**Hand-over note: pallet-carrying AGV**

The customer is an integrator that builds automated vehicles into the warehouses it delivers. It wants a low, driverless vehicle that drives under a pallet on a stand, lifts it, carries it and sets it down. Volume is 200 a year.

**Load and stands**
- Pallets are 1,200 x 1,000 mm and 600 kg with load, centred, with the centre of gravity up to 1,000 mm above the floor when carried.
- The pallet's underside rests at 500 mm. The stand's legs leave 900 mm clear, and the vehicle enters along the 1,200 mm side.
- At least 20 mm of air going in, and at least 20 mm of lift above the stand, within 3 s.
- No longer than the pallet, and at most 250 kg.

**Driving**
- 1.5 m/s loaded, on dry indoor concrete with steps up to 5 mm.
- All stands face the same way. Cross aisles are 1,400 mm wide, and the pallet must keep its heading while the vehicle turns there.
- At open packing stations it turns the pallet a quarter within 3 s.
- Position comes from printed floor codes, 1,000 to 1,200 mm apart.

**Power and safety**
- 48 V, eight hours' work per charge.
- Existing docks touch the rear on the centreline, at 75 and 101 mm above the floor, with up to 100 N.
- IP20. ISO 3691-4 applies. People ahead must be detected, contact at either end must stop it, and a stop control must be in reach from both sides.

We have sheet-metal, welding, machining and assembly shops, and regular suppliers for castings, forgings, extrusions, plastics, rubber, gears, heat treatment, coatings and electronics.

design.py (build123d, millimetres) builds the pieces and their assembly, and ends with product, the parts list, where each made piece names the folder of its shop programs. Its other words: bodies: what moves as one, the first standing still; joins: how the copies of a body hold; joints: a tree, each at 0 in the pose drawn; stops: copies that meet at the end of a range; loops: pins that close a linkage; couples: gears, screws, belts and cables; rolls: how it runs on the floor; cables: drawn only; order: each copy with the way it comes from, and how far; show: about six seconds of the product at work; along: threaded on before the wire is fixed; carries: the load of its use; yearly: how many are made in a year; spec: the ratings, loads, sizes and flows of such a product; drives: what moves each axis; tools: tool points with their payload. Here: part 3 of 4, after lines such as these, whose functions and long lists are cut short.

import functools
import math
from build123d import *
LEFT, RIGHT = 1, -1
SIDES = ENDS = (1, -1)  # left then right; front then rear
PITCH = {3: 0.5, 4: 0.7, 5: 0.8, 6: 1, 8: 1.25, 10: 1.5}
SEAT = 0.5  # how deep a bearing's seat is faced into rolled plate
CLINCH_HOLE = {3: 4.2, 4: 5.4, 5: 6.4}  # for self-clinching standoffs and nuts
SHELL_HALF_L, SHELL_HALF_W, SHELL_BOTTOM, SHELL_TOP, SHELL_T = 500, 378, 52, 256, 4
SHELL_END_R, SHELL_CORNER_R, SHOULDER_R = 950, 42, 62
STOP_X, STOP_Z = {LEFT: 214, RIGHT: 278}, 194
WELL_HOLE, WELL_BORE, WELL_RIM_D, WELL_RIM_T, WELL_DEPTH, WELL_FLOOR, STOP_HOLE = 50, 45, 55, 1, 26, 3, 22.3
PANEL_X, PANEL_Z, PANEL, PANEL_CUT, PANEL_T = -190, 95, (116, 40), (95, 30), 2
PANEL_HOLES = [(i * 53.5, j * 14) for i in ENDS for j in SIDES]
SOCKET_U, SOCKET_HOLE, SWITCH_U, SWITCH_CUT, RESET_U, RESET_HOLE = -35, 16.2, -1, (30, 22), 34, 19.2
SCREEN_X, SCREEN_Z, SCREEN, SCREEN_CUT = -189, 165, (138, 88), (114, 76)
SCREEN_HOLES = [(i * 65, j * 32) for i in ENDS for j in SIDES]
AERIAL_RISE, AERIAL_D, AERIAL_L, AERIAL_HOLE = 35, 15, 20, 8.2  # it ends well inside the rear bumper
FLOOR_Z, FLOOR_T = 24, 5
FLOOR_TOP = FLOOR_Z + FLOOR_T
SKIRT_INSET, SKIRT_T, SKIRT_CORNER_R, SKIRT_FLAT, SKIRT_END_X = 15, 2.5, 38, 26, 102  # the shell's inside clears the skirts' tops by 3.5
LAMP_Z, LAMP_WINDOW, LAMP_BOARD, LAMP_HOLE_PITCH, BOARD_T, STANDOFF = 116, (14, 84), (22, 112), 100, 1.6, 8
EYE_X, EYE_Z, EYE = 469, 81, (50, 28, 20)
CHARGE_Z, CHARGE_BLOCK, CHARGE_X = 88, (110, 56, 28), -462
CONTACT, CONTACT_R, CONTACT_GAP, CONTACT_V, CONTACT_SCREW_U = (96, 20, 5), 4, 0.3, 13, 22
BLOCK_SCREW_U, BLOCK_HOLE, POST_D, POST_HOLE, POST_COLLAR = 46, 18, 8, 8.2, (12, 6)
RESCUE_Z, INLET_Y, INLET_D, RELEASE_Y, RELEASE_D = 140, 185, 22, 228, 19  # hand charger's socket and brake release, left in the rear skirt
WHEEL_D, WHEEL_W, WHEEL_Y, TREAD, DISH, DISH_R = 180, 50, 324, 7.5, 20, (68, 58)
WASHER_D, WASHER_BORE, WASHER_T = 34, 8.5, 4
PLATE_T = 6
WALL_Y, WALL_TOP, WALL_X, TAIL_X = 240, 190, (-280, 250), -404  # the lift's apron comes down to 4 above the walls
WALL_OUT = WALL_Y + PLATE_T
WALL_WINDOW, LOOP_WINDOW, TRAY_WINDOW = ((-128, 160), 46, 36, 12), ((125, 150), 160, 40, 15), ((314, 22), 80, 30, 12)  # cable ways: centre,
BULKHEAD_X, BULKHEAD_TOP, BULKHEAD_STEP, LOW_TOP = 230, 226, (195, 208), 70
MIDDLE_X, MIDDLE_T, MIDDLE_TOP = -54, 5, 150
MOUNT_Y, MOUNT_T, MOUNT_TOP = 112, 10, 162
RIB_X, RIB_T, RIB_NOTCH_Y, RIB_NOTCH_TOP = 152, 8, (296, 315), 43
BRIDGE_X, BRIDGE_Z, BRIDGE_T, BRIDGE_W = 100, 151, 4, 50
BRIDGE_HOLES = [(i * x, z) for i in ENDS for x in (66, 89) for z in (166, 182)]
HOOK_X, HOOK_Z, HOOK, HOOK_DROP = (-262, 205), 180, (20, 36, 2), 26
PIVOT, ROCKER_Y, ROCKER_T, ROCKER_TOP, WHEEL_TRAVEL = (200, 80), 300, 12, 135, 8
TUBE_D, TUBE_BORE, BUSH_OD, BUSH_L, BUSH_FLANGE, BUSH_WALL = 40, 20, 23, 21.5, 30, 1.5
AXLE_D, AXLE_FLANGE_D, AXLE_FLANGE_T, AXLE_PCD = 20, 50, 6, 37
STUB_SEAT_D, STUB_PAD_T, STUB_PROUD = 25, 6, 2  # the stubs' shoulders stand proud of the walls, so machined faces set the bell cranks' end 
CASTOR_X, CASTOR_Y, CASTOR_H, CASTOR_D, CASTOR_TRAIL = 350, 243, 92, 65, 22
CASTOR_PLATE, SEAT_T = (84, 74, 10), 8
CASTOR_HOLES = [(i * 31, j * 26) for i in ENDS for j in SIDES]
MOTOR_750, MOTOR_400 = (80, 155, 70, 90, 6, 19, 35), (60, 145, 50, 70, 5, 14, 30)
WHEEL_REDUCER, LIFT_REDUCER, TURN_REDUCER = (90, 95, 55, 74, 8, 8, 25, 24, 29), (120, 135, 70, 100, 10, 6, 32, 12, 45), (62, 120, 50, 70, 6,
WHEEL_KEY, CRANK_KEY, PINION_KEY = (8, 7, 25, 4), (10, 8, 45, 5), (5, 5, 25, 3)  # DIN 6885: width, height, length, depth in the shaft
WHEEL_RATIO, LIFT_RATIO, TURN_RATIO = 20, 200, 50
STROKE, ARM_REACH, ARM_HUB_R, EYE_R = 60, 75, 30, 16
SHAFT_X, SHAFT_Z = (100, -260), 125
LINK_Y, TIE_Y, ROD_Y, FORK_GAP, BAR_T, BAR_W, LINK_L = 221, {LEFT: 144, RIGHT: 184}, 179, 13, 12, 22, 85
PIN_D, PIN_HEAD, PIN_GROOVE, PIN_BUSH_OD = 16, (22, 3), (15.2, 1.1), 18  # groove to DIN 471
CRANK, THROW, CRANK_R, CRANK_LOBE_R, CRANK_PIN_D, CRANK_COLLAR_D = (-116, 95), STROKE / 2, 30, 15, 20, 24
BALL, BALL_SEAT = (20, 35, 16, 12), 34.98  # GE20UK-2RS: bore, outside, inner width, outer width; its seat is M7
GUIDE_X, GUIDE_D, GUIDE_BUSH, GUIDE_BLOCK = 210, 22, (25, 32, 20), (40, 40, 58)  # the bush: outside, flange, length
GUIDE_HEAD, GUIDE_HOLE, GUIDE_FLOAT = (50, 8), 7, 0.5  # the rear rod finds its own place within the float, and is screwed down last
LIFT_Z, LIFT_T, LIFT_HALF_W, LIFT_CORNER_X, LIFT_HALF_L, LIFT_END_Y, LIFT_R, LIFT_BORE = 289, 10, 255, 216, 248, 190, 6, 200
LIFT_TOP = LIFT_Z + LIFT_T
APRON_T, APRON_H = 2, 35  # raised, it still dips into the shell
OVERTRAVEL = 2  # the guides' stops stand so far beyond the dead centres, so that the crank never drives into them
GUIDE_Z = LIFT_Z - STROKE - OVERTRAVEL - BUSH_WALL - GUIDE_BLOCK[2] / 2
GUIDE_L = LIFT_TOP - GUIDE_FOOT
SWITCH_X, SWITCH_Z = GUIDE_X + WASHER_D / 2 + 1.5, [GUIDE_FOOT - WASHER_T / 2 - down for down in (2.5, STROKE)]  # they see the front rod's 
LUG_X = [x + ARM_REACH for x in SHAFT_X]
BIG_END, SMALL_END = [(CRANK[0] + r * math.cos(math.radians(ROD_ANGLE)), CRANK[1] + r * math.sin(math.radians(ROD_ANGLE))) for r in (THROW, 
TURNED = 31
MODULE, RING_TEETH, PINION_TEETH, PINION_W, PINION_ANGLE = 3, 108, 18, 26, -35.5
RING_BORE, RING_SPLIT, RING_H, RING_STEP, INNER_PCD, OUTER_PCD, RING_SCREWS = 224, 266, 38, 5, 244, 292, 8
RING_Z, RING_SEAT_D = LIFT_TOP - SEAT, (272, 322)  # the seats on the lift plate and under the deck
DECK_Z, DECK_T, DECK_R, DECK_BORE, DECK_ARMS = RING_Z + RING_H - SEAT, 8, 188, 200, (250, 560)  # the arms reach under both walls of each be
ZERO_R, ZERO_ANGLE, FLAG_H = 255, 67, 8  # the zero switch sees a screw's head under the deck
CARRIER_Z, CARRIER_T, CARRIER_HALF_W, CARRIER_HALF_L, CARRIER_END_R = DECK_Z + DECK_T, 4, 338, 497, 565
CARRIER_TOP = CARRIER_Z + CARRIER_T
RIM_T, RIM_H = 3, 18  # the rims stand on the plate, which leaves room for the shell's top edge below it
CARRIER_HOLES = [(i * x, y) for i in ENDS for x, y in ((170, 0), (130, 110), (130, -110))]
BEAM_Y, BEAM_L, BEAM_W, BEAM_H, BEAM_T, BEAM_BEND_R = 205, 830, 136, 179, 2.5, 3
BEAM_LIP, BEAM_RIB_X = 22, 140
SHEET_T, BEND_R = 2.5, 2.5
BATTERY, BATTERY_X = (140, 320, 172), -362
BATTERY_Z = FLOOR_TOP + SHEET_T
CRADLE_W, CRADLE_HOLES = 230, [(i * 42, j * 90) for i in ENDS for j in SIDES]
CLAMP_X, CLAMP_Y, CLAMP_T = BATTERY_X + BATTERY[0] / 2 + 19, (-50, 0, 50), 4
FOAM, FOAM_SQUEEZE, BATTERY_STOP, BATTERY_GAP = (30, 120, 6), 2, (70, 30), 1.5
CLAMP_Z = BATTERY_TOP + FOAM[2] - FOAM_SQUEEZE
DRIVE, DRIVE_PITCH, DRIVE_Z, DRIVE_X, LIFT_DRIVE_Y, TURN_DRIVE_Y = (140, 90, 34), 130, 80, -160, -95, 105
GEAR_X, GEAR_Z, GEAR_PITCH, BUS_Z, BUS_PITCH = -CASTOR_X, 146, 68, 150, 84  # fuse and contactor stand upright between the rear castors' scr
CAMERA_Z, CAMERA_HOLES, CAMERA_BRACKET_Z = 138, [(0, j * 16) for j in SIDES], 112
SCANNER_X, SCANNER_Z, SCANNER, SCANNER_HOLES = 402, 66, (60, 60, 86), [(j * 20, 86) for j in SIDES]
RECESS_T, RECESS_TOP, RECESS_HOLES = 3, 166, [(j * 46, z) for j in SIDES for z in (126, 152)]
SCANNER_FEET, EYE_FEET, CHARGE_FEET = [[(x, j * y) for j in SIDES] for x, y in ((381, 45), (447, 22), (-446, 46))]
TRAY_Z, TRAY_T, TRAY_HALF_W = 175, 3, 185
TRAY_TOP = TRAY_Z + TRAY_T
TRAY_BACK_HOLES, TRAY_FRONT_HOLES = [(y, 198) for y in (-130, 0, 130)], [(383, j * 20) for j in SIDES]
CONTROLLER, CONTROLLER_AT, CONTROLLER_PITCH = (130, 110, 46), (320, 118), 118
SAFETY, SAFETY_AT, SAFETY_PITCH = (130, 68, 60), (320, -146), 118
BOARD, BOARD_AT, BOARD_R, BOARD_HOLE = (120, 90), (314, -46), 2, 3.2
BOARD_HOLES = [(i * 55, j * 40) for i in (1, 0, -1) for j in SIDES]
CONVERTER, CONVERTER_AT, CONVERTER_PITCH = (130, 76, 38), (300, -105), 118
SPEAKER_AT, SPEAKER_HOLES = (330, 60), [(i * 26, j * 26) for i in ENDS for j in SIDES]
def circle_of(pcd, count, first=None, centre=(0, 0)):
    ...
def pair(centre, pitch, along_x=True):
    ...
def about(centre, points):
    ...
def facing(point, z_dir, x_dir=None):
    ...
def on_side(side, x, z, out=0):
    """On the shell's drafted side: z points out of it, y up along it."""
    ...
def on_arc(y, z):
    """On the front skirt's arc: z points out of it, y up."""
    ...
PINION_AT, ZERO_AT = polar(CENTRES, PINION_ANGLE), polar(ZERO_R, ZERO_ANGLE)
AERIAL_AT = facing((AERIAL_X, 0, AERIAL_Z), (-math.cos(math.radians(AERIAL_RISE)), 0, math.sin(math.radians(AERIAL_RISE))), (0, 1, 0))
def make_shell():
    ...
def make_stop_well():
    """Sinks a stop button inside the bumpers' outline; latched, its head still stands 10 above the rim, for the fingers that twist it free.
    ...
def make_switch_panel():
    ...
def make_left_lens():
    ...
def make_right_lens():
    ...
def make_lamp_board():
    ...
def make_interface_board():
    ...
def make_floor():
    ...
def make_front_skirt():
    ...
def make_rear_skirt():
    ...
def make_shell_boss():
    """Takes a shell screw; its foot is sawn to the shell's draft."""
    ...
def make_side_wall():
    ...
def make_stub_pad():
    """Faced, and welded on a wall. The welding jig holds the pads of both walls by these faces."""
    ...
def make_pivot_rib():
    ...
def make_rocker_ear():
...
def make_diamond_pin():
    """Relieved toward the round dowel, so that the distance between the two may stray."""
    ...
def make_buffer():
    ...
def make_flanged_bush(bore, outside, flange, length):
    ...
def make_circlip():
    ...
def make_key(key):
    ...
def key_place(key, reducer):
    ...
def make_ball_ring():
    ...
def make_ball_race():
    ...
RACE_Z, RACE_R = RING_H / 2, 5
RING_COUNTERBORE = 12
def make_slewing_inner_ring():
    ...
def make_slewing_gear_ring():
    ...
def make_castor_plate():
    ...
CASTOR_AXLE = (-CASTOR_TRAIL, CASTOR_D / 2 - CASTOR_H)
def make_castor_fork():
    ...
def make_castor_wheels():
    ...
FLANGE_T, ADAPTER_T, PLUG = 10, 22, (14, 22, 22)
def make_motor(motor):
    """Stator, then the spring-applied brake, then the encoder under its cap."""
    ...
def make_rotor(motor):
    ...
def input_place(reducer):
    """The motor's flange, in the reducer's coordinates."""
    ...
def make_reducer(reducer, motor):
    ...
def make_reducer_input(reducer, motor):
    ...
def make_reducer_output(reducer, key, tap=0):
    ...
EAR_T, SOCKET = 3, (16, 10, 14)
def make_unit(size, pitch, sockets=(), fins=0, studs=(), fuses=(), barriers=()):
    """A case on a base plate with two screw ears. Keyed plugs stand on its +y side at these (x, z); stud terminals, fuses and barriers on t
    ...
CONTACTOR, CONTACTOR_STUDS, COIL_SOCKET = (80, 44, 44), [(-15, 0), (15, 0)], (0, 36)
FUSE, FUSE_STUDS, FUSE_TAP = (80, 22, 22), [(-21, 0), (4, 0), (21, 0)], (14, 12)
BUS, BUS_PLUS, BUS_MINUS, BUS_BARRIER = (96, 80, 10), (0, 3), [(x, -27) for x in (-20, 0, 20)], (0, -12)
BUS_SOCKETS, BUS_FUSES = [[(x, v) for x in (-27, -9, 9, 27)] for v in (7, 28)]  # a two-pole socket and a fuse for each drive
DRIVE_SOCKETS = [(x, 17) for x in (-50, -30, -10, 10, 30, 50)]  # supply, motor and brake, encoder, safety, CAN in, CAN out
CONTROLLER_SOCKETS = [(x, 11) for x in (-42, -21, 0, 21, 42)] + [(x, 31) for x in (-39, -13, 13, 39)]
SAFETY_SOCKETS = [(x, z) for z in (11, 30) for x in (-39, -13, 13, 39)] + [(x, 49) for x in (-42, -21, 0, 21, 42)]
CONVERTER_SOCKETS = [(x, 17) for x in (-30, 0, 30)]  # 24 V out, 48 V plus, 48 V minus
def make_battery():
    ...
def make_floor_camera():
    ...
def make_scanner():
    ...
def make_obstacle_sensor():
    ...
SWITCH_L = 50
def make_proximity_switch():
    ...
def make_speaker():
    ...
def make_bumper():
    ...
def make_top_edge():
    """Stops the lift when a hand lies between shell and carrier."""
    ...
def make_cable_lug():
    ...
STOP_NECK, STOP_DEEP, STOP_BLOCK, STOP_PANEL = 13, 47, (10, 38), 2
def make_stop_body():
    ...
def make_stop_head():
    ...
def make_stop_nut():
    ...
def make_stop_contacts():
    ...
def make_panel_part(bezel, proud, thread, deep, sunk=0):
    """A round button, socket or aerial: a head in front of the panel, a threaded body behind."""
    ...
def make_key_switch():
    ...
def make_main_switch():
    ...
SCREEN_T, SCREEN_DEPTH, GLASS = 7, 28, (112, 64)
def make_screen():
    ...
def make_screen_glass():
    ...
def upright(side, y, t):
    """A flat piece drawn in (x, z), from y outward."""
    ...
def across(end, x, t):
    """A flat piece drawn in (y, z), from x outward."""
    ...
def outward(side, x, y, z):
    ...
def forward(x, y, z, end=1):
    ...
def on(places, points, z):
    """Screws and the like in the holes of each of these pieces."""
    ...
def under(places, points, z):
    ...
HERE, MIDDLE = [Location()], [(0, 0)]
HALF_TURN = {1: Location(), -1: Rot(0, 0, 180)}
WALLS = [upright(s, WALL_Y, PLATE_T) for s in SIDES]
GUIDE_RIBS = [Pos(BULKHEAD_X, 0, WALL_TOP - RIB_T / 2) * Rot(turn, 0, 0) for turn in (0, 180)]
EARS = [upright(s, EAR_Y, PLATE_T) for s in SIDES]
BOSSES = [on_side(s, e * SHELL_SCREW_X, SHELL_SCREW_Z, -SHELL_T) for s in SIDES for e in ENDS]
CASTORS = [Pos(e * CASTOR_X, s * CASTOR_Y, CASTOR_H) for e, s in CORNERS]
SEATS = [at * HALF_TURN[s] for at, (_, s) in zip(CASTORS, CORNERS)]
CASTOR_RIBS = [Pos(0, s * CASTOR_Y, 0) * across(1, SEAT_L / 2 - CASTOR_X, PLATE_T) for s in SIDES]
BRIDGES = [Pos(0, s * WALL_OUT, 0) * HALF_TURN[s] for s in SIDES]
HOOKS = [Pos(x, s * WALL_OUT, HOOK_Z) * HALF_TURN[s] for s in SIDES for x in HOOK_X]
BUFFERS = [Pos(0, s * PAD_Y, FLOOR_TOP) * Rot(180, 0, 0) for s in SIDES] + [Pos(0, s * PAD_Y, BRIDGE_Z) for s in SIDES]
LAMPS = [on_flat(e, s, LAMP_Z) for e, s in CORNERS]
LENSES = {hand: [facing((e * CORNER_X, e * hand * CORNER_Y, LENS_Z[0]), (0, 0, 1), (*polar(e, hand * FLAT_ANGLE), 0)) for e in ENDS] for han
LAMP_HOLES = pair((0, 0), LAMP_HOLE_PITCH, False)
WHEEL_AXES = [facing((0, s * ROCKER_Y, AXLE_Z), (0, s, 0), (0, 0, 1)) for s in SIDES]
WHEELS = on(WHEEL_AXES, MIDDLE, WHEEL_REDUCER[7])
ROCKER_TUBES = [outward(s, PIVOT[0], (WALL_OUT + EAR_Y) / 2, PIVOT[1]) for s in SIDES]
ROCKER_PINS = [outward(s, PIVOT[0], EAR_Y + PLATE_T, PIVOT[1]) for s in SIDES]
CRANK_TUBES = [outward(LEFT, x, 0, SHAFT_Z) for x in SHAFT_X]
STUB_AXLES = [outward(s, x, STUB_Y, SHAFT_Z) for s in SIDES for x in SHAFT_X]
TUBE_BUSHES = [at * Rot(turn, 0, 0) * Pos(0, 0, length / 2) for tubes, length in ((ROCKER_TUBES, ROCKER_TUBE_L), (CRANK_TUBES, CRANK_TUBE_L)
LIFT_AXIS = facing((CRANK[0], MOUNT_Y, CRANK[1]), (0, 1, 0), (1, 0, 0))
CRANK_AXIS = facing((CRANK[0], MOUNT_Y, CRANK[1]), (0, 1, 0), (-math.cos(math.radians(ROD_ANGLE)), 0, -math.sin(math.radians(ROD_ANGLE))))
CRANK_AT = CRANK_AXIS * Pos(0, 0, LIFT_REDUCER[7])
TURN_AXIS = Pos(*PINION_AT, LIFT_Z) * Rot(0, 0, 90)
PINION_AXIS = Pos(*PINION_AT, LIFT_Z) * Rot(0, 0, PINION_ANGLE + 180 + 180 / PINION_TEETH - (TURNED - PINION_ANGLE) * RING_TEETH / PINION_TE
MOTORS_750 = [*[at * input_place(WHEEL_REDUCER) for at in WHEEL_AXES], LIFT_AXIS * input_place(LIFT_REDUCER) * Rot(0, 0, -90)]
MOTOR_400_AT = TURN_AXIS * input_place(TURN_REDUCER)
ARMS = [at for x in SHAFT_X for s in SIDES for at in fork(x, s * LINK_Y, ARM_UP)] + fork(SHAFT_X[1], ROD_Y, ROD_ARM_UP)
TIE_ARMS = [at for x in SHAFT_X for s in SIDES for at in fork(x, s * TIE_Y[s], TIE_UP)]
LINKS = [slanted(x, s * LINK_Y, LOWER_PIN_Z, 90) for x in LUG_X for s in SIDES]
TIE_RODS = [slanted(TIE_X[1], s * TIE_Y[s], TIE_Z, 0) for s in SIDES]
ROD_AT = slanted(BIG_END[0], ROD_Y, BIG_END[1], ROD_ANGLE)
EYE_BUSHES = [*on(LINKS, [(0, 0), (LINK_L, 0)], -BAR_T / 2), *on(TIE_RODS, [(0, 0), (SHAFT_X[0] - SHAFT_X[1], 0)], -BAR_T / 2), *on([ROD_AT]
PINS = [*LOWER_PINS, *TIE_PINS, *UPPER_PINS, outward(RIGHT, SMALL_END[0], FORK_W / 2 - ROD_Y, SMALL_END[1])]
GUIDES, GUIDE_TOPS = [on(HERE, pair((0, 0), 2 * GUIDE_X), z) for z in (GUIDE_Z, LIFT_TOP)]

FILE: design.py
END_WASHERS = [*on(WHEELS, MIDDLE, WHEEL_W - DISH), CRANK_AT * Pos(-THROW, 0, CRANK_T + CRANK_COLLAR + BALL[2]), *under(GUIDE_TOPS, MIDDLE, -GUIDE_L)]
PROXIMITY = [*[forward(SWITCH_X, 0, z, -1) for z in SWITCH_Z], Pos(*ZERO_AT, DECK_Z - FLAG_H - 2)]

CARRIER = Rot(0, 0, TURNED)
BEAMS = [CARRIER * Pos(0, s * BEAM_Y, CARRIER_TOP) for s in SIDES]

DRIVES = [*[outward(s, DRIVE_X, WALL_OUT, DRIVE_Z) for s in SIDES], forward(-BULKHEAD_X, LIFT_DRIVE_Y, DRIVE_Z), forward(BULKHEAD_X + PLATE_T, TURN_DRIVE_Y, DRIVE_Z)]
CONTACTOR_AT, FUSE_AT = [outward(s, GEAR_X, WALL_OUT, GEAR_Z) * Rot(0, 0, 90 * s) for s in SIDES]
BUS_AT = outward(LEFT, GEAR_X, -WALL_Y, BUS_Z)
CONTROLLER_ON, SAFETY_ON, BOARD_ON = Pos(*CONTROLLER_AT, TRAY_TOP), Pos(*SAFETY_AT, TRAY_TOP) * HALF_TURN[RIGHT], Pos(*BOARD_AT, TRAY_Z + STANDOFF)
CONVERTER_ON = Pos(*CONVERTER_AT, FLOOR_TOP) * Rot(0, 0, -90)
BATTERY_ON, CHARGE_ON, EYE_ON = Pos(BATTERY_X, 0, BATTERY_Z), forward(CHARGE_X, 0, CHARGE_Z, -1), forward(EYE_X, 0, EYE_Z)
CONTACT_FACE = CHARGE_BLOCK[2] + 1
LUG_T = 1
CHARGE_LUGS = [at * Rot(0, 0, turn) for at, turn in zip(under([CHARGE_ON], [CONTACT_SCREWS[0], CONTACT_SCREWS[3]], -POST_COLLAR[1]), (0, 180))]
CONTACT_NUTS = [*on(CHARGE_LUGS, MIDDLE, LUG_T), *under([CHARGE_ON], CONTACT_SCREWS[1:3], -POST_COLLAR[1])]
CLINCH_M4 = [*under(HERE, TRAY_UNIT_HOLES, TRAY_Z), *[forward(SCANNER_X - SHEET_T, y, z, -1) for y, z in RECESS_HOLES]]
CLINCH_M5 = [*under(HERE, TRAY_FRONT_HOLES, TRAY_Z - SHEET_T), *under(HERE, [(CLAMP_X, y) for y in CLAMP_Y], CLAMP_Z - SHEET_T)]
WELLS = [on_side(s, STOP_X[s], STOP_Z) for s in SIDES]
STOPS = [at * Rot(0, 0, 90) for at in on(WELLS, MIDDLE, WELL_FLOOR - WELL_DEPTH)]
PANEL_ON, SCREEN_ON = on_side(RIGHT, PANEL_X, PANEL_Z), on_side(LEFT, SCREEN_X, SCREEN_Z)
INLET_AT, RELEASE_AT = [HALF_TURN[-1] * on_arc(-y, RESCUE_Z) for y in (INLET_Y, RELEASE_Y)]
RESCUE_SEAT = -SKIRT_T - 0.1  # their nuts' corners meet the hollow of the skirt
AERIAL_SEAT = math.sqrt((SHOULDER_R - SHELL_T) ** 2 - 7.5**2) - SHOULDER_R  # the nut's corners meet the hollow of the shoulder

# Each kind of screw: its standard, and where the copies stand.
SCREWS = {
    "Castor screw, thread lock": ("ISO4762 M8x16", on(CASTORS, CASTOR_HOLES, SEAT_T)),
    "Wheel reducer screw, thread lock": ("ISO4762 M8x25", on(WHEEL_AXES, circle_of(WHEEL_REDUCER[3], WHEEL_REDUCER[5]), ROCKER_T)),
    "Motor screw, thread lock": ("ISO4762 M6x20", under(MOTORS_750, circle_of(MOTOR_750[3], 4), -FLANGE_T)),
    "Turn motor screw, thread lock": ("ISO4762 M5x20", under([MOTOR_400_AT], circle_of(MOTOR_400[3], 4), -FLANGE_T)),
    "End screw, thread lock": ("ISO7380 M8x16", on(END_WASHERS, MIDDLE, WASHER_T)),
    "Axle screw, thread lock": ("ISO10642 M5x12", on(ROCKER_PINS + STUB_AXLES, circle_of(AXLE_PCD, 3, 90), AXLE_FLANGE_T)),
    "Bridge screw, thread lock": ("ISO4762 M6x10", [outward(s, x, WALL_OUT + BRIDGE_T, z) for s in SIDES for x, z in BRIDGE_HOLES]),
    "Lift reducer screw, thread lock": ("ISO10642 M10x25", on([LIFT_AXIS], circle_of(LIFT_REDUCER[3], LIFT_REDUCER[5]), MOUNT_T)),
    "Pinch screw, thread lock": ("ISO4762 M8x45", [CRANK_AT * seat for seat in PINCH_SEATS]),
    "Guide screw, thread lock": ("ISO4762 M6x16", on(HERE, GUIDE_SCREWS, LIFT_TOP + GUIDE_HEAD[1])),
    "Lug screw, thread lock": ("ISO4762 M8x30", on(HERE, LUG_SCREWS, LIFT_TOP)),
    "Turn reducer screw, thread lock": ("ISO10642 M6x20", on(HERE, TURN_SCREWS, LIFT_TOP)),
    "Pinion screw, thread lock": ("ISO7380 M6x12", on([PINION_AXIS], MIDDLE, TURN_REDUCER[7] + PINION_W + 2)),
    "Ring screw, thread lock": ("ISO4762 M8x30", on(HERE, circle_of(INNER_PCD, RING_SCREWS), RING_Z + RING_H - RING_STEP - RING_COUNTERBORE)),
    "Deck screw, thread lock": ("ISO10642 M8x25", on([CARRIER], circle_of(OUTER_PCD, RING_SCREWS), CARRIER_Z)),
    "Flag screw, thread lock": ("ISO4762 M8x10", under([CARRIER], [ZERO_AT], DECK_Z)),
    "Carrier screw, thread lock": ("ISO7380 M8x12", on([CARRIER], CARRIER_HOLES, CARRIER_TOP)),
    "Bracket screw, thread lock": ("ISO7380 M5x8", [*on(HERE, [*about((BATTERY_X, 0), CRADLE_HOLES), *SCANNER_FEET, *EYE_FEET, *CHARGE_FEET], FLOOR_TOP + SHEET_T),
                                       *[forward(MIDDLE_X + MIDDLE_T + SHEET_T, y, z) for y, z in pair((0, CAMERA_BRACKET_Z), 36)]]),
    "Tray screw, thread lock": ("ISO7380 M5x8", [*[forward(BULKHEAD_X + PLATE_T + TRAY_T, y, z) for y, z in TRAY_BACK_HOLES], *on(HERE, TRAY_FRONT_HOLES, TRAY_TOP)]),
    "Clamp screw, thread lock": ("ISO7380 M5x10", on(HERE, [(CLAMP_X, y) for y in CLAMP_Y], CLAMP_Z + CLAMP_T)),
    "Block screw, nylon patch": ("ISO7380 M5x16", under([CHARGE_ON], pair((0, 0), 2 * BLOCK_SCREW_U), -SHEET_T)),
    "Unit screw, nylon patch": ("ISO7380 M4x8", [*on(DRIVES, pair((0, 0), DRIVE_PITCH), EAR_T), *on([CONTACTOR_AT, FUSE_AT], pair((0, 0), GEAR_PITCH), EAR_T), *on([BUS_AT], pair((0, 0), BUS_PITCH), EAR_T),
                                    *on([CONTROLLER_ON], pair((0, 0), CONTROLLER_PITCH), EAR_T), *on([SAFETY_ON], pair((0, 0), SAFETY_PITCH), EAR_T),
                                    *on(HERE, CAMERA_HOLES, CAMERA_Z + SHEET_T), *[forward(SCANNER_X - SHEET_T, y, z, -1) for y, z in SCANNER_HOLES],
                                    *[forward(EYE_X - SHEET_T, y, z, -1) for y, z in EYE_HOLES], *[outward(s, x, WALL_OUT + HOOK[2], HOOK_Z) for s in SIDES for x in HOOK_X],
                                    *on([CONVERTER_ON], pair((0, 0), CONVERTER_PITCH), EAR_T)]),
    "Recess screw, nylon patch": ("ISO7380 M4x8", [forward(SCANNER_X + RECESS_T, y, z) for y, z in RECESS_HOLES]),
    "Speaker screw, nylon patch": ("ISO7380 M4x10", on(HERE, about(SPEAKER_AT, SPEAKER_HOLES), FLOOR_TOP + 6)),
    "Board screw, nylon patch": ("ISO7380 M3x8", [*under(LAMPS, LAMP_HOLES, -STANDOFF - BOARD_T), *on([BOARD_ON], BOARD_HOLES, BOARD_T)]),
    "Contact screw": ("ISO10642 M5x45", on([CHARGE_ON], CONTACT_SCREWS, CONTACT_FACE)),
    "Panel screw": ("ISO7380 M3x12", on([PANEL_ON], PANEL_HOLES, PANEL_T)),
    "Screen screw, nylon patch": ("ISO7380 M3x8", under([SCREEN_ON], SCREEN_HOLES, -SHELL_T)),
    "Shell screw, nylon patch": ("ISO7380 M5x10", on(BOSSES, MIDDLE, SHELL_T)),
}


def copies(piece, places):
    return [at * piece for at in places]


def screws(name):
    return copies(make_screw(SCREWS[name][0]), SCREWS[name][1])


if __name__ == "__main__":
    assembly = Compound(children=[
        Pos(0, 0, FLOOR_Z) * make_floor(),  # Floor-1
        Location() * make_front_skirt(),  # Front skirt-1
        HALF_TURN[-1] * make_rear_skirt(),  # Rear skirt-1
        *copies(make_shell_boss(), BOSSES),  # Shell boss
        *copies(make_side_wall(), WALLS),  # Side wall
        *copies(make_stub_pad(), on(STUB_AXLES, MIDDLE, -STUB_PAD_T)),  # Stub pad
        across(1, RIB_X, RIB_T) * make_pivot_rib(),  # Pivot rib-1
        *copies(make_rocker_ear(), EARS),  # Rocker ear
        across(1, BULKHEAD_X, PLATE_T) * make_front_bulkhead(),  # Front bulkhead-1
        *copies(make_guide_rib(), GUIDE_RIBS),  # Guide rib
        across(-1, BULKHEAD_X, PLATE_T) * make_rear_bulkhead(),  # Rear bulkhead-1
        across(1, MIDDLE_X, MIDDLE_T) * make_middle_bulkhead(),  # Middle bulkhead-1
        upright(LEFT, MOUNT_Y, MOUNT_T) * make_lift_mount(),  # Lift mount-1
        *copies(make_rear_castor_seat(), SEATS[2:]),  # Rear castor seat
        *copies(make_castor_rib(), CASTOR_RIBS),  # Castor rib
        *copies(make_wall_bridge(), BRIDGES),  # Wall bridge
        *copies(make_cable_hook(), HOOKS),  # Cable hook
        *copies(make_buffer(), BUFFERS),  # Rocker buffer
        *copies(make_castor_plate(), CASTORS),  # Castor plate
        *copies(make_castor_fork(), CASTORS),  # Castor fork
        *copies(make_castor_wheels(), [at * Pos(CASTOR_AXLE[0], 0, CASTOR_AXLE[1]) * Rot(90, 0, 0) for at in CASTORS]),  # Castor wheel
        *copies(make_rocker_plate(), [upright(s, ROCKER_Y, ROCKER_T) for s in SIDES]),  # Rocker plate
        *copies(make_rocker_tube(), ROCKER_TUBES),  # Rocker tube
        *copies(make_front_castor_seat(), SEATS[:2]),  # Front castor seat
        *copies(make_rocker_gusset(), [facing((CASTOR_X, s * ROCKER_Y, CASTOR_H + SEAT_T), (-s, 0, 0), (0, -s, 0)) for s in SIDES]),  # Rocker gusset
        *copies(make_rocker_pin(), ROCKER_PINS),  # Rocker pin
        *copies(make_flanged_bush(AXLE_D, BUSH_OD, BUSH_FLANGE, BUSH_L), TUBE_BUSHES),  # Pivot bush
        *copies(make_reducer(WHEEL_REDUCER, MOTOR_750), WHEEL_AXES),  # Wheel reducer
        *copies(make_reducer_input(WHEEL_REDUCER, MOTOR_750), MOTORS_750[:2]),  # Wheel reducer input
        *copies(make_reducer_output(WHEEL_REDUCER, WHEEL_KEY, 8), WHEEL_AXES),  # Wheel reducer output
        *copies(make_key(WHEEL_KEY), [at * key_place(WHEEL_KEY, WHEEL_REDUCER) for at in WHEEL_AXES]),  # Wheel key
        *copies(make_motor(MOTOR_750), MOTORS_750),  # Servo motor
        *copies(make_rotor(MOTOR_750), MOTORS_750),  # Servo rotor
        *copies(make_wheel_hub(), WHEELS),  # Wheel hub
        *copies(make_tyre(), WHEELS),  # Tyre
        *copies(make_end_washer(), END_WASHERS),  # End washer
        LIFT_AXIS * make_reducer(LIFT_REDUCER, MOTOR_750),  # Lift reducer-1
        MOTORS_750[2] * make_reducer_input(LIFT_REDUCER, MOTOR_750),  # Lift reducer input-1
        CRANK_AXIS * make_reducer_output(LIFT_REDUCER, CRANK_KEY),  # Lift reducer output-1
        CRANK_AXIS * key_place(CRANK_KEY, LIFT_REDUCER) * make_key(CRANK_KEY),  # Crank key-1
        CRANK_AT * make_crank(),  # Crank-1
        CRANK_AT * forward(LIFT_REDUCER[6] / 2 + CRANK_KEY[1] - CRANK_KEY[3] + 10, 0, CRANK_T / 2) * make_set_screw(),  # Crank set screw, thread lock-1
        ROD_AT * make_connecting_rod(),  # Connecting rod-1
        ROD_AT * make_ball_ring(),  # Rod bearing inner ring-1
        ROD_AT * make_ball_race(),  # Rod bearing outer ring-1
        *copies(make_crank_tube(), CRANK_TUBES),  # Bell crank tube
        *copies(make_crank_arm(), ARMS),  # Bell crank arm
        *copies(make_tie_arm(), TIE_ARMS),  # Tie arm
        *copies(make_stub_axle(), STUB_AXLES),  # Stub axle
        *copies(make_lift_link(), LINKS),  # Lift link
        *copies(make_tie_rod(), TIE_RODS),  # Tie rod
        *copies(make_ring(PIN_D, PIN_BUSH_OD, BAR_T), EYE_BUSHES),  # Eye bush
        *copies(make_link_pin(), PINS),  # Link pin
        *copies(make_circlip(), on(PINS, MIDDLE, -PIN_GRIP - 1.05)),  # Circlip
        *copies(make_guide_block(), GUIDES),  # Guide block
        *copies(make_flanged_bush(GUIDE_D, *GUIDE_BUSH), on(GUIDES, MIDDLE, GUIDE_BLOCK[2] / 2)),  # Guide bush
        *copies(make_guide_rod(), GUIDE_TOPS),  # Guide rod
        Pos(0, 0, LIFT_Z) * make_lift_plate(),  # Lift plate-1
        *copies(make_apron_side(), [Pos(0, 0, LIFT_Z) * upright(s, LIFT_HALF_W - APRON_T, APRON_T) for s in SIDES]),  # Apron side
        *copies(make_apron_end(), [Pos(0, 0, LIFT_Z) * HALF_TURN[e] for e in ENDS]),  # Apron end
        Pos(*PINION_AT, LIFT_TOP) * Rot(0, 0, PINION_ANGLE) * make_pinion_guard(),  # Pinion guard-1
        *copies(make_lift_lug(), [Pos(x, s * LINK_Y, LIFT_Z) * HALF_TURN[s] for x in LUG_X for s in SIDES]),  # Lift lug
        TURN_AXIS * make_reducer(TURN_REDUCER, MOTOR_400),  # Turn reducer-1
        MOTOR_400_AT * make_reducer_input(TURN_REDUCER, MOTOR_400),  # Turn reducer input-1
        PINION_AXIS * make_reducer_output(TURN_REDUCER, PINION_KEY, 6),  # Turn reducer output-1
        PINION_AXIS * key_place(PINION_KEY, TURN_REDUCER) * make_key(PINION_KEY),  # Pinion key-1
        MOTOR_400_AT * make_motor(MOTOR_400),  # Turn motor-1
        MOTOR_400_AT * make_rotor(MOTOR_400),  # Turn rotor-1
        PINION_AXIS * Pos(0, 0, TURN_REDUCER[7]) * make_pinion(),  # Pinion-1
        PINION_AXIS * Pos(0, 0, TURN_REDUCER[7] + PINION_W) * make_ring(6.6, 22, 2),  # Pinion washer-1

        Pos(*DOWELS[0], LIFT_Z + 1 - SEAT) * make_dowel(),  # Ring dowel-1
        Pos(*DOWELS[1], LIFT_Z + 1 - SEAT) * make_diamond_pin(),  # Diamond pin-1
        Pos(0, 0, RING_Z) * make_slewing_inner_ring(),  # Slewing bearing inner ring-1
        CARRIER * Pos(0, 0, RING_Z) * make_slewing_gear_ring(),  # Slewing bearing gear ring-1
        CARRIER * Pos(0, 0, DECK_Z) * make_deck(),  # Deck-1
        CARRIER * Pos(0, 0, CARRIER_Z) * make_carrier_plate(),  # Carrier plate-1
        *copies(make_carrier_end_rim(), [CARRIER * HALF_TURN[e] * Pos(CARRIER_ARC_X, 0, CARRIER_TOP + RIM_H) for e in ENDS]),  # Carrier end rim
        *copies(make_carrier_side_rim(), [CARRIER * outward(s, 0, CARRIER_HALF_W - RIM_T, CARRIER_TOP + RIM_H / 2) for s in SIDES]),  # Carrier side rim
        *copies(make_beam_side(), [at * HALF_TURN[s] for at in BEAMS for s in SIDES]),  # Beam side
        *copies(make_beam_rib(), [at * across(e, BEAM_RIB_X, BEAM_T) for at in BEAMS for e in ENDS]),  # Beam rib
        *copies(make_beam_end(), [at * across(e, BEAM_L / 2, BEAM_T) for at in BEAMS for e in ENDS]),  # Beam end
        *copies(make_beam_cap(), on(BEAMS, MIDDLE, BEAM_H)),  # Beam cap
        Pos(BATTERY_X, 0, FLOOR_TOP) * make_battery_cradle(),  # Battery cradle-1
        BATTERY_ON * make_battery(),  # Battery-1
        *copies(make_battery_stop(), [Pos(BATTERY_X, 0, FLOOR_TOP) * upright(s, BATTERY[1] / 2 + BATTERY_GAP, FLOOR_T) for s in SIDES]),  # Battery stop
        Pos(CLAMP_X, 0, CLAMP_Z) * make_battery_clamp(),  # Battery clamp-1
        Pos(BATTERY_X + (BATTERY[0] - FOAM[0]) / 2 - 3, 0, CLAMP_Z) * make_foam(),  # Battery foam-1
        *copies(make_unit(DRIVE, DRIVE_PITCH, DRIVE_SOCKETS, 9), DRIVES),  # Servo drive
        CONTACTOR_AT * make_unit(CONTACTOR, GEAR_PITCH, [COIL_SOCKET], 0, CONTACTOR_STUDS),  # Contactor-1
        FUSE_AT * make_unit(FUSE, GEAR_PITCH, [FUSE_TAP], 0, FUSE_STUDS),  # Main fuse-1
        BUS_AT * make_unit(BUS, BUS_PITCH, BUS_SOCKETS, 0, [BUS_PLUS, *BUS_MINUS], BUS_FUSES, [BUS_BARRIER]),  # Bus block-1
        CONVERTER_ON * make_unit(CONVERTER, CONVERTER_PITCH, CONVERTER_SOCKETS, 8),  # Converter-1
        Pos(*SPEAKER_AT, FLOOR_TOP) * make_speaker(),  # Speaker-1
        Location() * make_control_tray(),  # Control tray-1
        CONTROLLER_ON * make_unit(CONTROLLER, CONTROLLER_PITCH, CONTROLLER_SOCKETS, 8),  # Controller-1
        SAFETY_ON * make_unit(SAFETY, SAFETY_PITCH, SAFETY_SOCKETS),  # Safety controller-1
        BOARD_ON * make_interface_board(),  # Interface board-1
        *copies(make_clinch_nut(4, 7.9), CLINCH_M4),  # Clinch nut M4
        *copies(make_clinch_nut(5, 8.7), CLINCH_M5),  # Clinch nut M5
        *copies(make_edge_trim(WALL_WINDOW, PLATE_T), on(WALLS, WALL_WINDOW[:1], 0)),  # Wall edge trim
        across(1, BULKHEAD_X, PLATE_T) * Pos(*LOOP_WINDOW[0]) * make_edge_trim(LOOP_WINDOW, PLATE_T),  # Bulkhead edge trim-1
        Pos(*TRAY_WINDOW[0], TRAY_Z) * make_edge_trim(TRAY_WINDOW, TRAY_T),  # Tray edge trim-1
        *copies(make_ring(3, CLINCH_HOLE[3], STANDOFF), [*under(LAMPS, LAMP_HOLES, 0), *on([BOARD_ON], BOARD_HOLES, -STANDOFF)]),  # Standoff
        *copies(make_lamp_board(), on(LAMPS, MIDDLE, -STANDOFF - BOARD_T)),  # Lamp board
        *copies(make_left_lens(), LENSES[LEFT]),  # Left lens
        *copies(make_right_lens(), LENSES[RIGHT]),  # Right lens
        *copies(make_bumper(), [HALF_TURN[e] * Pos(0, 0, FLOOR_TOP) for e in ENDS]),  # Bumper
        Location() * make_camera_bracket(),  # Camera bracket-1
        Pos(0, 0, CAMERA_Z) * make_floor_camera(),  # Floor camera-1
        Location() * make_scanner_bracket(),  # Scanner bracket-1
        Location() * make_front_recess(),  # Front recess-1
        Pos(SCANNER_X + SCANNER[0] / 2, 0, SCANNER_Z) * make_scanner(),  # Laser scanner-1
        Location() * make_sensor_bracket(),  # Sensor bracket-1
        EYE_ON * make_obstacle_sensor(),  # Obstacle sensor-1
        *copies(make_proximity_switch(), PROXIMITY),  # Proximity switch
        *copies(make_nut(12, 17, 4), [*[forward(BULKHEAD_X + PLATE_T, 0, z) for z in SWITCH_Z], Pos(*ZERO_AT, LIFT_TOP)]),  # Switch nut
        Location() * make_charge_bracket(),  # Charge bracket-1
        CHARGE_ON * make_charge_block(),  # Charge block-1
        *copies(make_charge_contact(), on([CHARGE_ON], pair((0, 0), 2 * CONTACT_V, False), CONTACT_FACE - CONTACT[2])),  # Charge contact
        *copies(make_contact_post(), on([CHARGE_ON], CONTACT_SCREWS, 0)),  # Contact post
        *copies(make_lock_nut(5, 8, 4.7, 1.5), CONTACT_NUTS),  # Contact nut
        *copies(make_cable_lug(), CHARGE_LUGS),  # Ring terminal
        INLET_AT * make_panel_part(28, 6, INLET_D, 24, 4),  # Hand charge socket-1
        INLET_AT * Pos(0, 0, RESCUE_SEAT - 3) * make_nut(INLET_D, 25, 3),  # Hand charge socket nut-1
        RELEASE_AT * make_key_switch(),  # Brake release switch-1
        RELEASE_AT * Pos(0, 0, RESCUE_SEAT - 3) * make_nut(RELEASE_D, 22, 3),  # Brake release switch nut-1
        Location() * make_shell(),  # Shell-1
        Pos(0, 0, SHELL_TOP) * make_top_edge(),  # Top edge-1
        *copies(make_stop_well(), WELLS),  # Stop button well
        *copies(make_stop_body(), STOPS),  # Emergency stop button body
        *copies(make_stop_head(), STOPS),  # Emergency stop button head
        *copies(make_stop_nut(), on(STOPS, MIDDLE, STOP_PANEL - WELL_FLOOR)),  # Emergency stop button nut
        *copies(make_stop_contacts(), STOPS),  # Emergency stop button contacts
        PANEL_ON * make_switch_panel(),  # Switch panel-1
        *copies(make_lock_nut(3, 5.5, 2.4, 1.6), under([PANEL_ON], PANEL_HOLES, -SHELL_T)),  # Panel nut
        PANEL_ON * Pos(SWITCH_U, 0, PANEL_T) * make_main_switch(),  # Main switch-1
        PANEL_ON * Pos(RESET_U, 0, PANEL_T) * make_panel_part(22, 3, 19, 30, 0.8),  # Reset button-1
        PANEL_ON * Pos(RESET_U, 0, -3) * make_nut(19, 22, 3),  # Reset button nut-1
        PANEL_ON * Pos(SOCKET_U, 0, PANEL_T) * make_panel_part(20, 5, 16, 22, 4),  # Service socket-1
        PANEL_ON * Pos(SOCKET_U, 0, -3) * make_nut(16, 19, 3),  # Service socket nut-1
        SCREEN_ON * make_screen(),  # Screen-1
        SCREEN_ON * Pos(0, 0, SCREEN_T - 2.5) * make_screen_glass(),  # Screen glass-1
        AERIAL_AT * make_panel_part(AERIAL_D, AERIAL_L, 8, 12),  # Aerial-1
        AERIAL_AT * Pos(0, 0, AERIAL_SEAT - 3) * make_nut(8, 13, 3),  # Aerial nut-1
        *screws("Castor screw, thread lock"),  # Castor screw, thread lock
        *screws("Wheel reducer screw, thread lock"),  # Wheel reducer screw, thread lock
        *screws("Motor screw, thread lock"),  # Motor screw, thread lock
        *screws("Turn motor screw, thread lock"),  # Turn motor screw, thread lock
        *screws("End screw, thread lock"),  # End screw, thread lock
        *screws("Axle screw, thread lock"),  # Axle screw, thread lock
        *screws("Bridge screw, thread lock"),  # Bridge screw, thread lock
        *screws("Lift reducer screw, thread lock"),  # Lift reducer screw, thread lock
        *screws("Pinch screw, thread lock"),  # Pinch screw, thread lock
        *screws("Guide screw, thread lock"),  # Guide screw, thread lock
        *screws("Lug screw, thread lock"),  # Lug screw, thread lock
        *screws("Turn reducer screw, thread lock"),  # Turn reducer screw, thread lock
        *screws("Pinion screw, thread lock"),  # Pinion screw, thread lock
        *screws("Ring screw, thread lock"),  # Ring screw, thread lock
        *screws("Deck screw, thread lock"),  # Deck screw, thread lock
        *screws("Flag screw, thread lock"),  # Flag screw, thread lock
        *screws("Carrier screw, thread lock"),  # Carrier screw, thread lock
        *screws("Bracket screw, thread lock"),  # Bracket screw, thread lock
        *screws("Tray screw, thread lock"),  # Tray screw, thread lock
        *screws("Clamp screw, thread lock"),  # Clamp screw, thread lock
        *screws("Block screw, nylon patch"),  # Block screw, nylon patch
        *screws("Unit screw, nylon patch"),  # Unit screw, nylon patch
        *screws("Recess screw, nylon patch"),  # Recess screw, nylon patch
        *screws("Speaker screw, nylon patch"),  # Speaker screw, nylon patch
        *screws("Board screw, nylon patch"),  # Board screw, nylon patch
        *screws("Contact screw"),  # Contact screw
        *screws("Panel screw"),  # Panel screw
        *screws("Screen screw, nylon patch"),  # Screen screw, nylon patch
        *screws("Shell screw, nylon patch"),  # Shell screw, nylon patch
    ])


# ---------------------------------------------------------------- the product

UP, DOWN, AHEAD, ASTERN = [0, 0, 1], [0, 0, -1], [1, 0, 0], [-1, 0, 0]
PORT, STARBOARD = [0, 1, 0], [0, -1, 0]
OUT = {LEFT: PORT, RIGHT: STARBOARD}
BLACK, ZINC, BLACKENED, ALUMINIUM = "#1c1e21 paint", "zinc steel", "blackened steel", "aluminium"
S235, S355, DC01, ALLOY = "mild steel S235", "structural steel S355", "steel DC01", "alloy steel 42CrMo4"


def n(name, first, last=None):
    """The names of the copies first to last."""
    return [f"{name}-{k}" for k in range(first, (last or first) + 1)]


def axis_of(place, way=1):
    return list(Plane(place).z_dir * way)


def put(names, way=UP, travel=320):
    return {"put": names, "from": way, "travel": travel}


def fit(names, way, travel, *then):
    """Goes in along its axis, after the moves that bring it there."""
    return {"put": names, "path": [[travel * c for c in way], *then]} if then else put(names, way, travel)


def screwed(name, first, last, *then, out=2):
    standard, places = SCREWS[name]
    return fit(n(name, first, last), axis_of(places[first - 1]), int(standard.split("x")[1]) + out, *then)


def group(name, *steps):
    return {"group": name, "steps": list(steps)}


def joined(how, a, *others):
    return [[a, b, how] for names in others for b in ([names] if isinstance(names, str) else names)]


def hinge(name, parent, child, at, axis, **more):
    return {"name": name, "type": "hinge", "on": parent, "moves": child, "at": list(at), "axis": axis, **more}


def thread(d, start, end, male=False, pitch=None):
    return {"male": male, "d": d, "pitch": pitch or PITCH[d], "from": list(start), "to": list(end)}


def tapped(d, points, z0, z1, place=Location()):
    return [thread(d, (place * Pos(x, y, z0)).position, (place * Pos(x, y, z1)).position) for x, y in points]


def made(material, finish, *names):
    return {name: {"folder": name.lower().replace(" ", "_"), "material": material, "finish": finish} for name in names}


def bought(what, finish, material, grams, threads=None, **more):
    return {"bought": what, "finish": finish, "material": material, "grams": grams, **({"threads": threads} if threads else {}), **more}


def reducer_pieces(name, what, reducer, motor, grams, tap):
    holes = tapped(reducer[4], circle_of(reducer[3], reducer[5]), 0, -2 * reducer[4] - 2) + tapped(motor[4], circle_of(motor[3], 4), 0, 14, input_place(reducer))
    end = reducer[7] + reducer[8]
    return {name: bought(what, "steel", "steel", grams[0], holes), f"{name} input": bought(what, "steel", "steel", grams[1]),
            f"{name} output": bought(what, "steel", "steel", grams[2], tap and tapped(tap, MIDDLE, end, end - 2.5 * tap))}


SERVO_750 = "servo motor 48 V 750 W, 2.4 N m at 3000 rpm, 3500 rpm at most, 80 flange, with 3.2 N m spring brake and 17-bit safety encoder"
SERVO_400 = "servo motor 48 V 400 W, 1.27 N m at 3000 rpm, 60 flange, with 1.3 N m spring brake and 17-bit encoder"
CASTOR = "AGV twin-wheel swivel castor, 65 polyurethane, tapped top plate 84 x 74, 300 kg"
SLEWING = "four-point ball slewing bearing 224 x 330 x 38, sealed, outer teeth module 3 x 108, hardened"
SPHERICAL = "maintenance-free spherical plain bearing GE20UK-2RS, 20 x 35 x 16, hard chrome on PTFE fabric, sealed"
STOP = "emergency stop button 22 mm, 40 mm fluted head, twist release, 2 NC"
PROXIMITY_SWITCH = "inductive proximity switch M12x1, 24 V, 4 mm range"
RESET, SERVICE = "stainless push button 19 mm, 24 V, 1 NO", "panel socket M16, 8 pins, Ethernet, with cap"
INLET, RELEASE = "panel socket M22 for a hand charger, 2 poles, 60 V 20 A, finger-safe, with cap", "key switch 19 mm, 24 V, 2 NO, spring return"
SCREEN_UNIT, AERIAL = "touch screen 5 inch, 24 V 4 W", "stub aerial 2.4 and 5 GHz, M8 panel mount"

pieces = {
    **made(S355, BLACK, "Side wall", "Pivot rib", "Rocker ear", "Lift mount", "Rear castor seat", "Rocker plate", "Rocker tube", "Front castor seat", "Rocker gusset",
           "Stub pad", "Guide block", "Guide rib", "Bell crank tube", "Bell crank arm", "Tie arm", "Lift plate", "Deck"),
    **made(S355, ZINC, "Sensor bracket", "Charge bracket"),
    **made(S235, BLACK, "Floor", "Shell boss", "Front bulkhead", "Rear bulkhead", "Middle bulkhead", "Wall bridge", "Carrier plate", "Carrier end rim", "Carrier side rim", "Beam cap",
           "Battery cradle", "Battery clamp", "Battery stop", "Scanner bracket"),
    **made(DC01, BLACK, "Front skirt", "Rear skirt", "Beam side", "Beam rib", "Beam end", "Switch panel", "Pinion guard", "Apron side", "Apron end"),
    **made(DC01, ZINC, "Cable hook", "Camera bracket"),
    **made("steel C45", BLACKENED, "Connecting rod", "Lift link", "Tie rod", "Wheel hub"),
    **made("steel C45", ZINC, "Lift lug", "End washer"),
    **made(ALLOY, BLACKENED, "Crank", "Pinion"),
    **made(ALLOY, "steel", "Link pin", "Stub axle", "Rocker pin", "Guide rod"),
    **made("aluminium 5052-H32", ALUMINIUM, "Control tray"),
    **made("ABS", "#d4511e paint", "Shell"),
    **made("ABS", "#17181a plastic", "Front recess"),
    **made("ABS", "#7d1c10 plastic", "Stop button well"),
    **made("acrylic", "#14f0b4 plastic", "Left lens", "Right lens"),
    **made("TPU", "#8a4226 rubber", "Tyre"),
    **made("acetal (POM)", "#6b6d6e plastic", "Charge block"),
    **made("copper", "nickel", "Charge contact"),
    **made("brass C360", "nickel", "Contact post"),
    **made("FR4", "green", "Interface board", "Lamp board"),
    **made(S355, BLACK, "Castor rib"),
    **{name: {"bought": standard, **({"finish": BLACKENED} if name.startswith(("End", "Carrier", "Panel", "Recess")) else {"finish": ZINC} if name.startswith("Shell") else {})} for name, (standard, _) in SCREWS.items()},
    "Crank set screw, thread lock": {"bought": "ISO4026 M8x10"},
    "Ring dowel": {"bought": "ISO2338 8x20"},
    "Diamond pin": bought("diamond dowel pin 8 m6 x 20, as ISO 8734 with a relieved head, hardened and ground", "steel", "tool steel O1", 6),
    "Contact nut": {"bought": "ISO7040 M5"},
    "Panel nut": {"bought": "ISO10511 M3"},
    "Clinch nut M4": {"bought": "CLINCH M4"},
    "Clinch nut M5": {"bought": "CLINCH M5"},
    "Standoff": {"bought": "STANDOFF M3x8"},
    "Rocker buffer": {"bought": "FOOT 20x8"},
    "Battery foam": bought("self-adhesive EPDM foam strip 30 x 6, cut to 120", "black rubber", "foam", 3),
    **{f"{where} edge trim": bought(f"rubber edge trim for {t} mm plate, U-channel, cut to length", "black rubber", "rubber EPDM", grams, flexible=True)
       for where, t, grams in (("Wall", PLATE_T, 5), ("Bulkhead", PLATE_T, 12), ("Tray", TRAY_T, 5))},
    "Pinion washer": bought("large washer ISO 7094 M6, 6.6 x 22 x 2", ZINC, "steel", 5),
    "Circlip": bought("shaft circlip DIN 471 16 x 1, groove 15.2 x 1.1", "blackened spring steel", "spring steel", 0.76, flexible=True),
    "Pivot bush": bought("flanged composite bush 20 x 23 x 21.5, flange 30", "tin-plated steel", "mild steel strip with sintered bronze and PTFE lining", 20),
    "Guide bush": bought("flanged composite bush 22 x 25 x 20, flange 32", "tin-plated steel", "mild steel strip with sintered bronze and PTFE lining", 20),
    "Eye bush": bought("wrapped composite bush 16 x 18 x 12", "tin-plated steel", "mild steel strip with sintered bronze and PTFE lining", 5),
    "Wheel key": bought("parallel key DIN6885 A 8 x 7 x 25, steel C45", "steel", "steel C45", 10),
    "Crank key": bought("parallel key DIN6885 AB 10 x 8 x 45, steel C45", "steel", "steel C45", 27),
    "Pinion key": bought("parallel key DIN6885 AB 5 x 5 x 25, steel C45", "steel", "steel C45", 5),
    "Rod bearing inner ring": bought(SPHERICAL, "steel", "bearing steel 100Cr6", 32),
    "Rod bearing outer ring": bought(SPHERICAL, BLACKENED, "bearing steel 100Cr6", 33),
    "Slewing bearing inner ring": bought(SLEWING, BLACKENED, ALLOY, 4100),
    "Slewing bearing gear ring": bought(SLEWING, BLACKENED, ALLOY, 6400, tapped(8, circle_of(OUTER_PCD, RING_SCREWS), RING_H, RING_H - 24)),
    "Castor plate": bought(CASTOR, ZINC, "steel", 420, tapped(8, CASTOR_HOLES, 0, -CASTOR_PLATE[2])),
    "Castor fork": bought(CASTOR, ZINC, "steel", 500),
    "Castor wheel": bought(CASTOR, "#8a4226 rubber", "polyurethane on aluminium", 380),
    "Servo motor": bought(SERVO_750, BLACK, "aluminium", 2700),
    "Servo rotor": bought(SERVO_750, "steel", "steel", 700),
    "Turn motor": bought(SERVO_400, BLACK, "aluminium", 1400),
    "Turn rotor": bought(SERVO_400, "steel", "steel", 350),
    **reducer_pieces("Wheel reducer", "planetary reducer 20:1, size 90, 120 N m, sealed taper roller output bearings, 4 kN radial", WHEEL_REDUCER, MOTOR_750, (2400, 200, 800), 8),
    **reducer_pieces("Lift reducer", "planetary reducer 200:1, size 120, 260 N m, sealed taper roller output bearings, 9 kN radial", LIFT_REDUCER, MOTOR_750, (5800, 220, 1800), 0),
    **reducer_pieces("Turn reducer", "right-angle planetary reducer 50:1, size 60, 44 N m, sealed ball bearings", TURN_REDUCER, MOTOR_400, (1400, 120, 330), 6),
    "Battery": bought("LiFePO4 battery pack 48 V 30 Ah, steel case, with BMS, cell protection, thermistors, CAN, isolating contactor with precharge, remote on/off and fused charger inlet",
                      "#2b4c8c paint", "steel", 13500),
    "Servo drive": bought("low-voltage servo drive 48 V, 25 A, 60 A peak, CANopen, with two-channel STO (PL e), brake output and encoder output", "#33363b paint", "aluminium", 420),
    "Contactor": bought("sealed DC contactor 48 V 100 A, 24 V coil with suppressor", "black plastic", "PBT", 260),
    "Main fuse": bought("fuse holder with 80 A 58 V fuse and a 5 A fused tap", "#b3261e plastic", "PA6", 70),
    "Bus block": bought("fuse block 58 V 100 A, shrouded: a plus stud, three minus studs behind a barrier, four two-pole sockets with 30 A blade fuses", "grey plastic", "PA6", 200),
    "Converter": bought("DC-DC converter 48 V to 24 V, 6.3 A, 150 W", ALUMINIUM, "aluminium", 420),
    "Controller": bought("AGV navigation controller 24 V 20 W, with gyro, Wi-Fi, Ethernet switch, CAN and I/O", "#33363b paint", "aluminium", 750),
    "Safety controller": bought("programmable safety controller 24 V 5 W, PL e, with two-channel inputs, speed monitor for two encoders, and monitored outputs for STO, brakes and scanner fields",
                                "yellow plastic", "PA6", 450),
    "Speaker": bought("speaker 8 ohm 5 W, 62 square frame", "black plastic", "ABS", 95),
    "Floor camera": bought("floor code camera 24 V 5 W, with ring light, Ethernet", "#33363b paint", "aluminium", 190, tapped(4, CAMERA_HOLES, 0, -8)),
    "Laser scanner": bought("2D safety laser scanner 24 V 4 W, switchable fields, Ethernet", "#2c3440 plastic", "PC", 250, [thread(4, (-SCANNER[0] / 2, u, v - SCANNER_Z), (8 - SCANNER[0] / 2, u, v - SCANNER_Z)) for u, v in SCANNER_HOLES]),
    "Obstacle sensor": bought("time-of-flight obstacle sensor 24 V 2 W", ALUMINIUM, "aluminium", 60, tapped(4, [(u, 0) for u, _ in EYE_HOLES], 0, 8)),
    "Proximity switch": bought(PROXIMITY_SWITCH, "nickel", "brass", 25, [thread(12, (0, 0, 0), (0, 0, 8 - SWITCH_L), True, 1)]),
    "Switch nut": bought("lock nut M12x1, 17 across flats", "nickel", "brass", 4, [thread(12, (0, 0, 0), (0, 0, 4), False, 1)]),
    "Bumper": bought("rubber safety switch edge 22 x 25, self-adhesive, two-wire, cut to length", "#2a2b2d rubber", "rubber EPDM", 540),
    "Top edge": bought("rubber safety switch edge 22 x 20, self-adhesive, with switching corners and a two-wire lead at each end, made to length", "#2a2b2d rubber", "rubber EPDM", 900),
    "Ring terminal": bought("ring terminal M5, 10 mm2", "tin-plated copper", "copper", 5),
    "Emergency stop button body": bought(STOP, "black plastic", "pa6", 14, [thread(22, (0, 0, -STOP_NECK), (0, 0, -WELL_FLOOR), True, 1.5)]),
    "Emergency stop button head": bought(STOP, "#b8321c plastic", "pa6", 14),
    "Emergency stop button nut": bought(STOP, "grey plastic", "pa6", 4, [thread(22, (0, 0, -8), (0, 0, -2), False, 1.5)]),
    "Emergency stop button contacts": bought(STOP, "grey plastic", "pa6", 28),
    "Main switch": bought("snap-in rocker switch 30 x 22, two-pole, 60 V DC 10 A", "black plastic", "pa6", 16),
    "Reset button": bought(RESET, "stainless steel", "stainless steel 304", 24, [thread(19, (0, 0, 0), (0, 0, -30), True, 1)]),
    "Reset button nut": bought(RESET, "nickel", "brass", 4, [thread(19, (0, 0, 0), (0, 0, 3), False, 1)]),
    "Service socket": bought(SERVICE, "black plastic", "pa6", 12, [thread(16, (0, 0, 0), (0, 0, -22), True, 1)]),
    "Service socket nut": bought(SERVICE, "nickel", "brass", 3, [thread(16, (0, 0, 0), (0, 0, 3), False, 1)]),
    "Hand charge socket": bought(INLET, "black plastic", "pa6", 22, [thread(INLET_D, (0, 0, 0), (0, 0, -24), True, 1)]),
    "Hand charge socket nut": bought(INLET, "nickel", "brass", 4, [thread(INLET_D, (0, 0, 0), (0, 0, 3), False, 1)]),
    "Brake release switch": bought(RELEASE, "blackened steel", "brass", 30, [thread(RELEASE_D, (0, 0, 0), (0, 0, -24), True, 1)]),
    "Brake release switch nut": bought(RELEASE, "nickel", "brass", 4, [thread(RELEASE_D, (0, 0, 0), (0, 0, 3), False, 1)]),
    "Screen": bought(SCREEN_UNIT, "#2f3033 plastic", "ABS", 240, tapped(3, SCREEN_HOLES, 0, 5.5)),
    "Screen glass": bought(SCREEN_UNIT, "#7d8790 plastic", "glass", 27),
    "Aerial": bought(AERIAL, "black plastic", "ABS", 10, [thread(8, (0, 0, 0), (0, 0, -12), True, 1)]),
    "Aerial nut": bought(AERIAL, "nickel", "brass", 2, [thread(8, (0, 0, 0), (0, 0, 3), False, 1)]),
}

pieces["Front bulkhead"]["threads"] = [thread(12, (0, z, 0), (0, z, PLATE_T), pitch=1) for z in SWITCH_Z]
pieces["Lift plate"]["threads"] = [thread(12, (*ZERO_AT, 0), (*ZERO_AT, LIFT_T), pitch=1)]

SIDE_NAMES = ((1, LEFT, "left"), (2, RIGHT, "right"))
CORNER_NAMES = ("front left", "front right", "rear left", "rear right")
# Screws are of class 10.9. Those in or beside plastics have a nylon patch or a lock nut: liquid lock would craze them.
SCREW = {name.split(" screw")[0]: name for name in SCREWS}
SET_SCREW, APRONS = "Crank set screw, thread lock-1", n("Apron side", 1, 2) + n("Apron end", 1, 2)
ARM_PLACES = dict(zip(n("Bell crank arm", 1, len(ARMS)) + n("Tie arm", 1, len(TIE_ARMS)), ARMS + TIE_ARMS))
FRONT_ARMS, REAR_ARMS = [sorted([name for name, at in ARM_PLACES.items() if abs(at.position.X - x) < 1], key=lambda name: abs(ARM_PLACES[name].position.Y)) for x in SHAFT_X]
ROCKER_SWING = math.degrees(math.asin(WHEEL_TRAVEL / PIVOT[0]))


def pinned(*numbers):
    return [name for k in numbers for name in (f"Link pin-{k}", f"Circlip-{k}")]


bodies = {
    "chassis": ["Floor-1"],
    "crank": ["Crank-1", "Crank key-1", SET_SCREW, *n(SCREW["Pinch"], 1, 2), "Lift reducer output-1", "Rod bearing inner ring-1", "End washer-3", f"{SCREW['End']}-3"],
    "lift rotor": ["Servo rotor-3", "Lift reducer input-1"],
    "connecting rod": ["Connecting rod-1", "Rod bearing outer ring-1", "Eye bush-13"],
    "front bell crank": ["Bell crank tube-1", *FRONT_ARMS, *n("Pivot bush", 5, 6), *pinned(1, 2, 5, 6)],
    "rear bell crank": ["Bell crank tube-2", *REAR_ARMS, *n("Pivot bush", 7, 8), *pinned(3, 4, 7, 8, 13)],
    "lift frame": ["Lift plate-1", "Pinion guard-1", *APRONS, *n("Lift lug", 1, 4), *n(SCREW["Lug"], 1, 8), *pinned(9, 10, 11, 12),
                   *n("Guide rod", 1, 2), *n(SCREW["Guide"], 1, 8), *n("End washer", 4, 5), *n(SCREW["End"], 4, 5),
                   "Turn reducer-1", "Turn motor-1", *n(SCREW["Turn motor"], 1, 4), *n(SCREW["Turn reducer"], 1, 4), "Slewing bearing inner ring-1", "Ring dowel-1", "Diamond pin-1",
                   *n(SCREW["Ring"], 1, 8), "Proximity switch-3", "Switch nut-3"],
    "pinion": ["Pinion-1", "Pinion key-1", "Pinion washer-1", "Pinion screw, thread lock-1", "Turn reducer output-1"],
    "turn rotor": ["Turn rotor-1", "Turn reducer input-1"],
    "carrier": ["Slewing bearing gear ring-1", "Deck-1", *n(SCREW["Deck"], 1, 8), *n(SCREW["Flag"], 1), "Carrier plate-1", *n(SCREW["Carrier"], 1, 6), *n("Carrier end rim", 1, 2), *n("Carrier side rim", 1, 2),
                *n("Beam side", 1, 4), *n("Beam rib", 1, 4), *n("Beam end", 1, 4), *n("Beam cap", 1, 2)],
}
joints = [
    hinge("lift", "chassis", "crank", LIFT_AXIS.position, PORT, range=[-180, 0]),  # the controller's range: half a turn of the crank is the whole stroke
    hinge("lift rotor", "chassis", "lift rotor", LIFT_AXIS.position, PORT),
    hinge("big end", "crank", "connecting rod", ROD_AT.position, PORT),
    *[hinge(f"{end} bell crank", "chassis", f"{end} bell crank", at.position, PORT) for end, at in zip(("front", "rear"), CRANK_TUBES)],
    {"name": "lift height", "type": "slide", "on": "chassis", "moves": "lift frame", "at": [GUIDE_X, 0, GUIDE_Z], "axis": UP, "range": [-STROKE - OVERTRAVEL, OVERTRAVEL]},  # from stop to stop; the crank uses the stroke only
    hinge("turntable", "lift frame", "carrier", (0, 0, RING_Z + RACE_Z), UP),
    hinge("pinion", "lift frame", "pinion", PINION_AXIS.position, UP),
    hinge("turn rotor", "lift frame", "turn rotor", MOTOR_400_AT.position, PORT),
]
loops = [{"between": ["connecting rod", "rear bell crank"], "at": [SMALL_END[0], ROD_Y, SMALL_END[1]], "axis": PORT}]
couples = [
    {"follows": "lift rotor", "drive": "lift", "ratio": LIFT_RATIO, "between": ["Lift reducer input-1", "Lift reducer output-1"], "unit": True},
    {"follows": "pinion", "drive": "turntable", "ratio": -RING_TEETH / PINION_TEETH, "between": ["Pinion-1", "Slewing bearing gear ring-1"]},
    {"follows": "turn rotor", "drive": "pinion", "ratio": TURN_RATIO, "between": ["Turn reducer input-1", "Turn reducer output-1"], "unit": True},
]
stops = [{"joint": "lift height", "at": OVERTRAVEL, "between": ["End washer-4", "Guide block-1"]}, {"joint": "lift height", "at": -STROKE - OVERTRAVEL, "between": ["Lift plate-1", "Guide bush-1"]}]
# The reducers limit the ratings of lift and turntable, the motors those of the wheels.
drives = [
    {"joint": "lift", "by": ["Servo motor-3", "Servo rotor-3"], "rated": 260, "peak": 420, "speed": 90, "brake": True},
    {"joint": "turntable", "by": ["Turn motor-1", "Turn rotor-1"], "rated": 250, "peak": 400, "speed": 60, "brake": True},
]
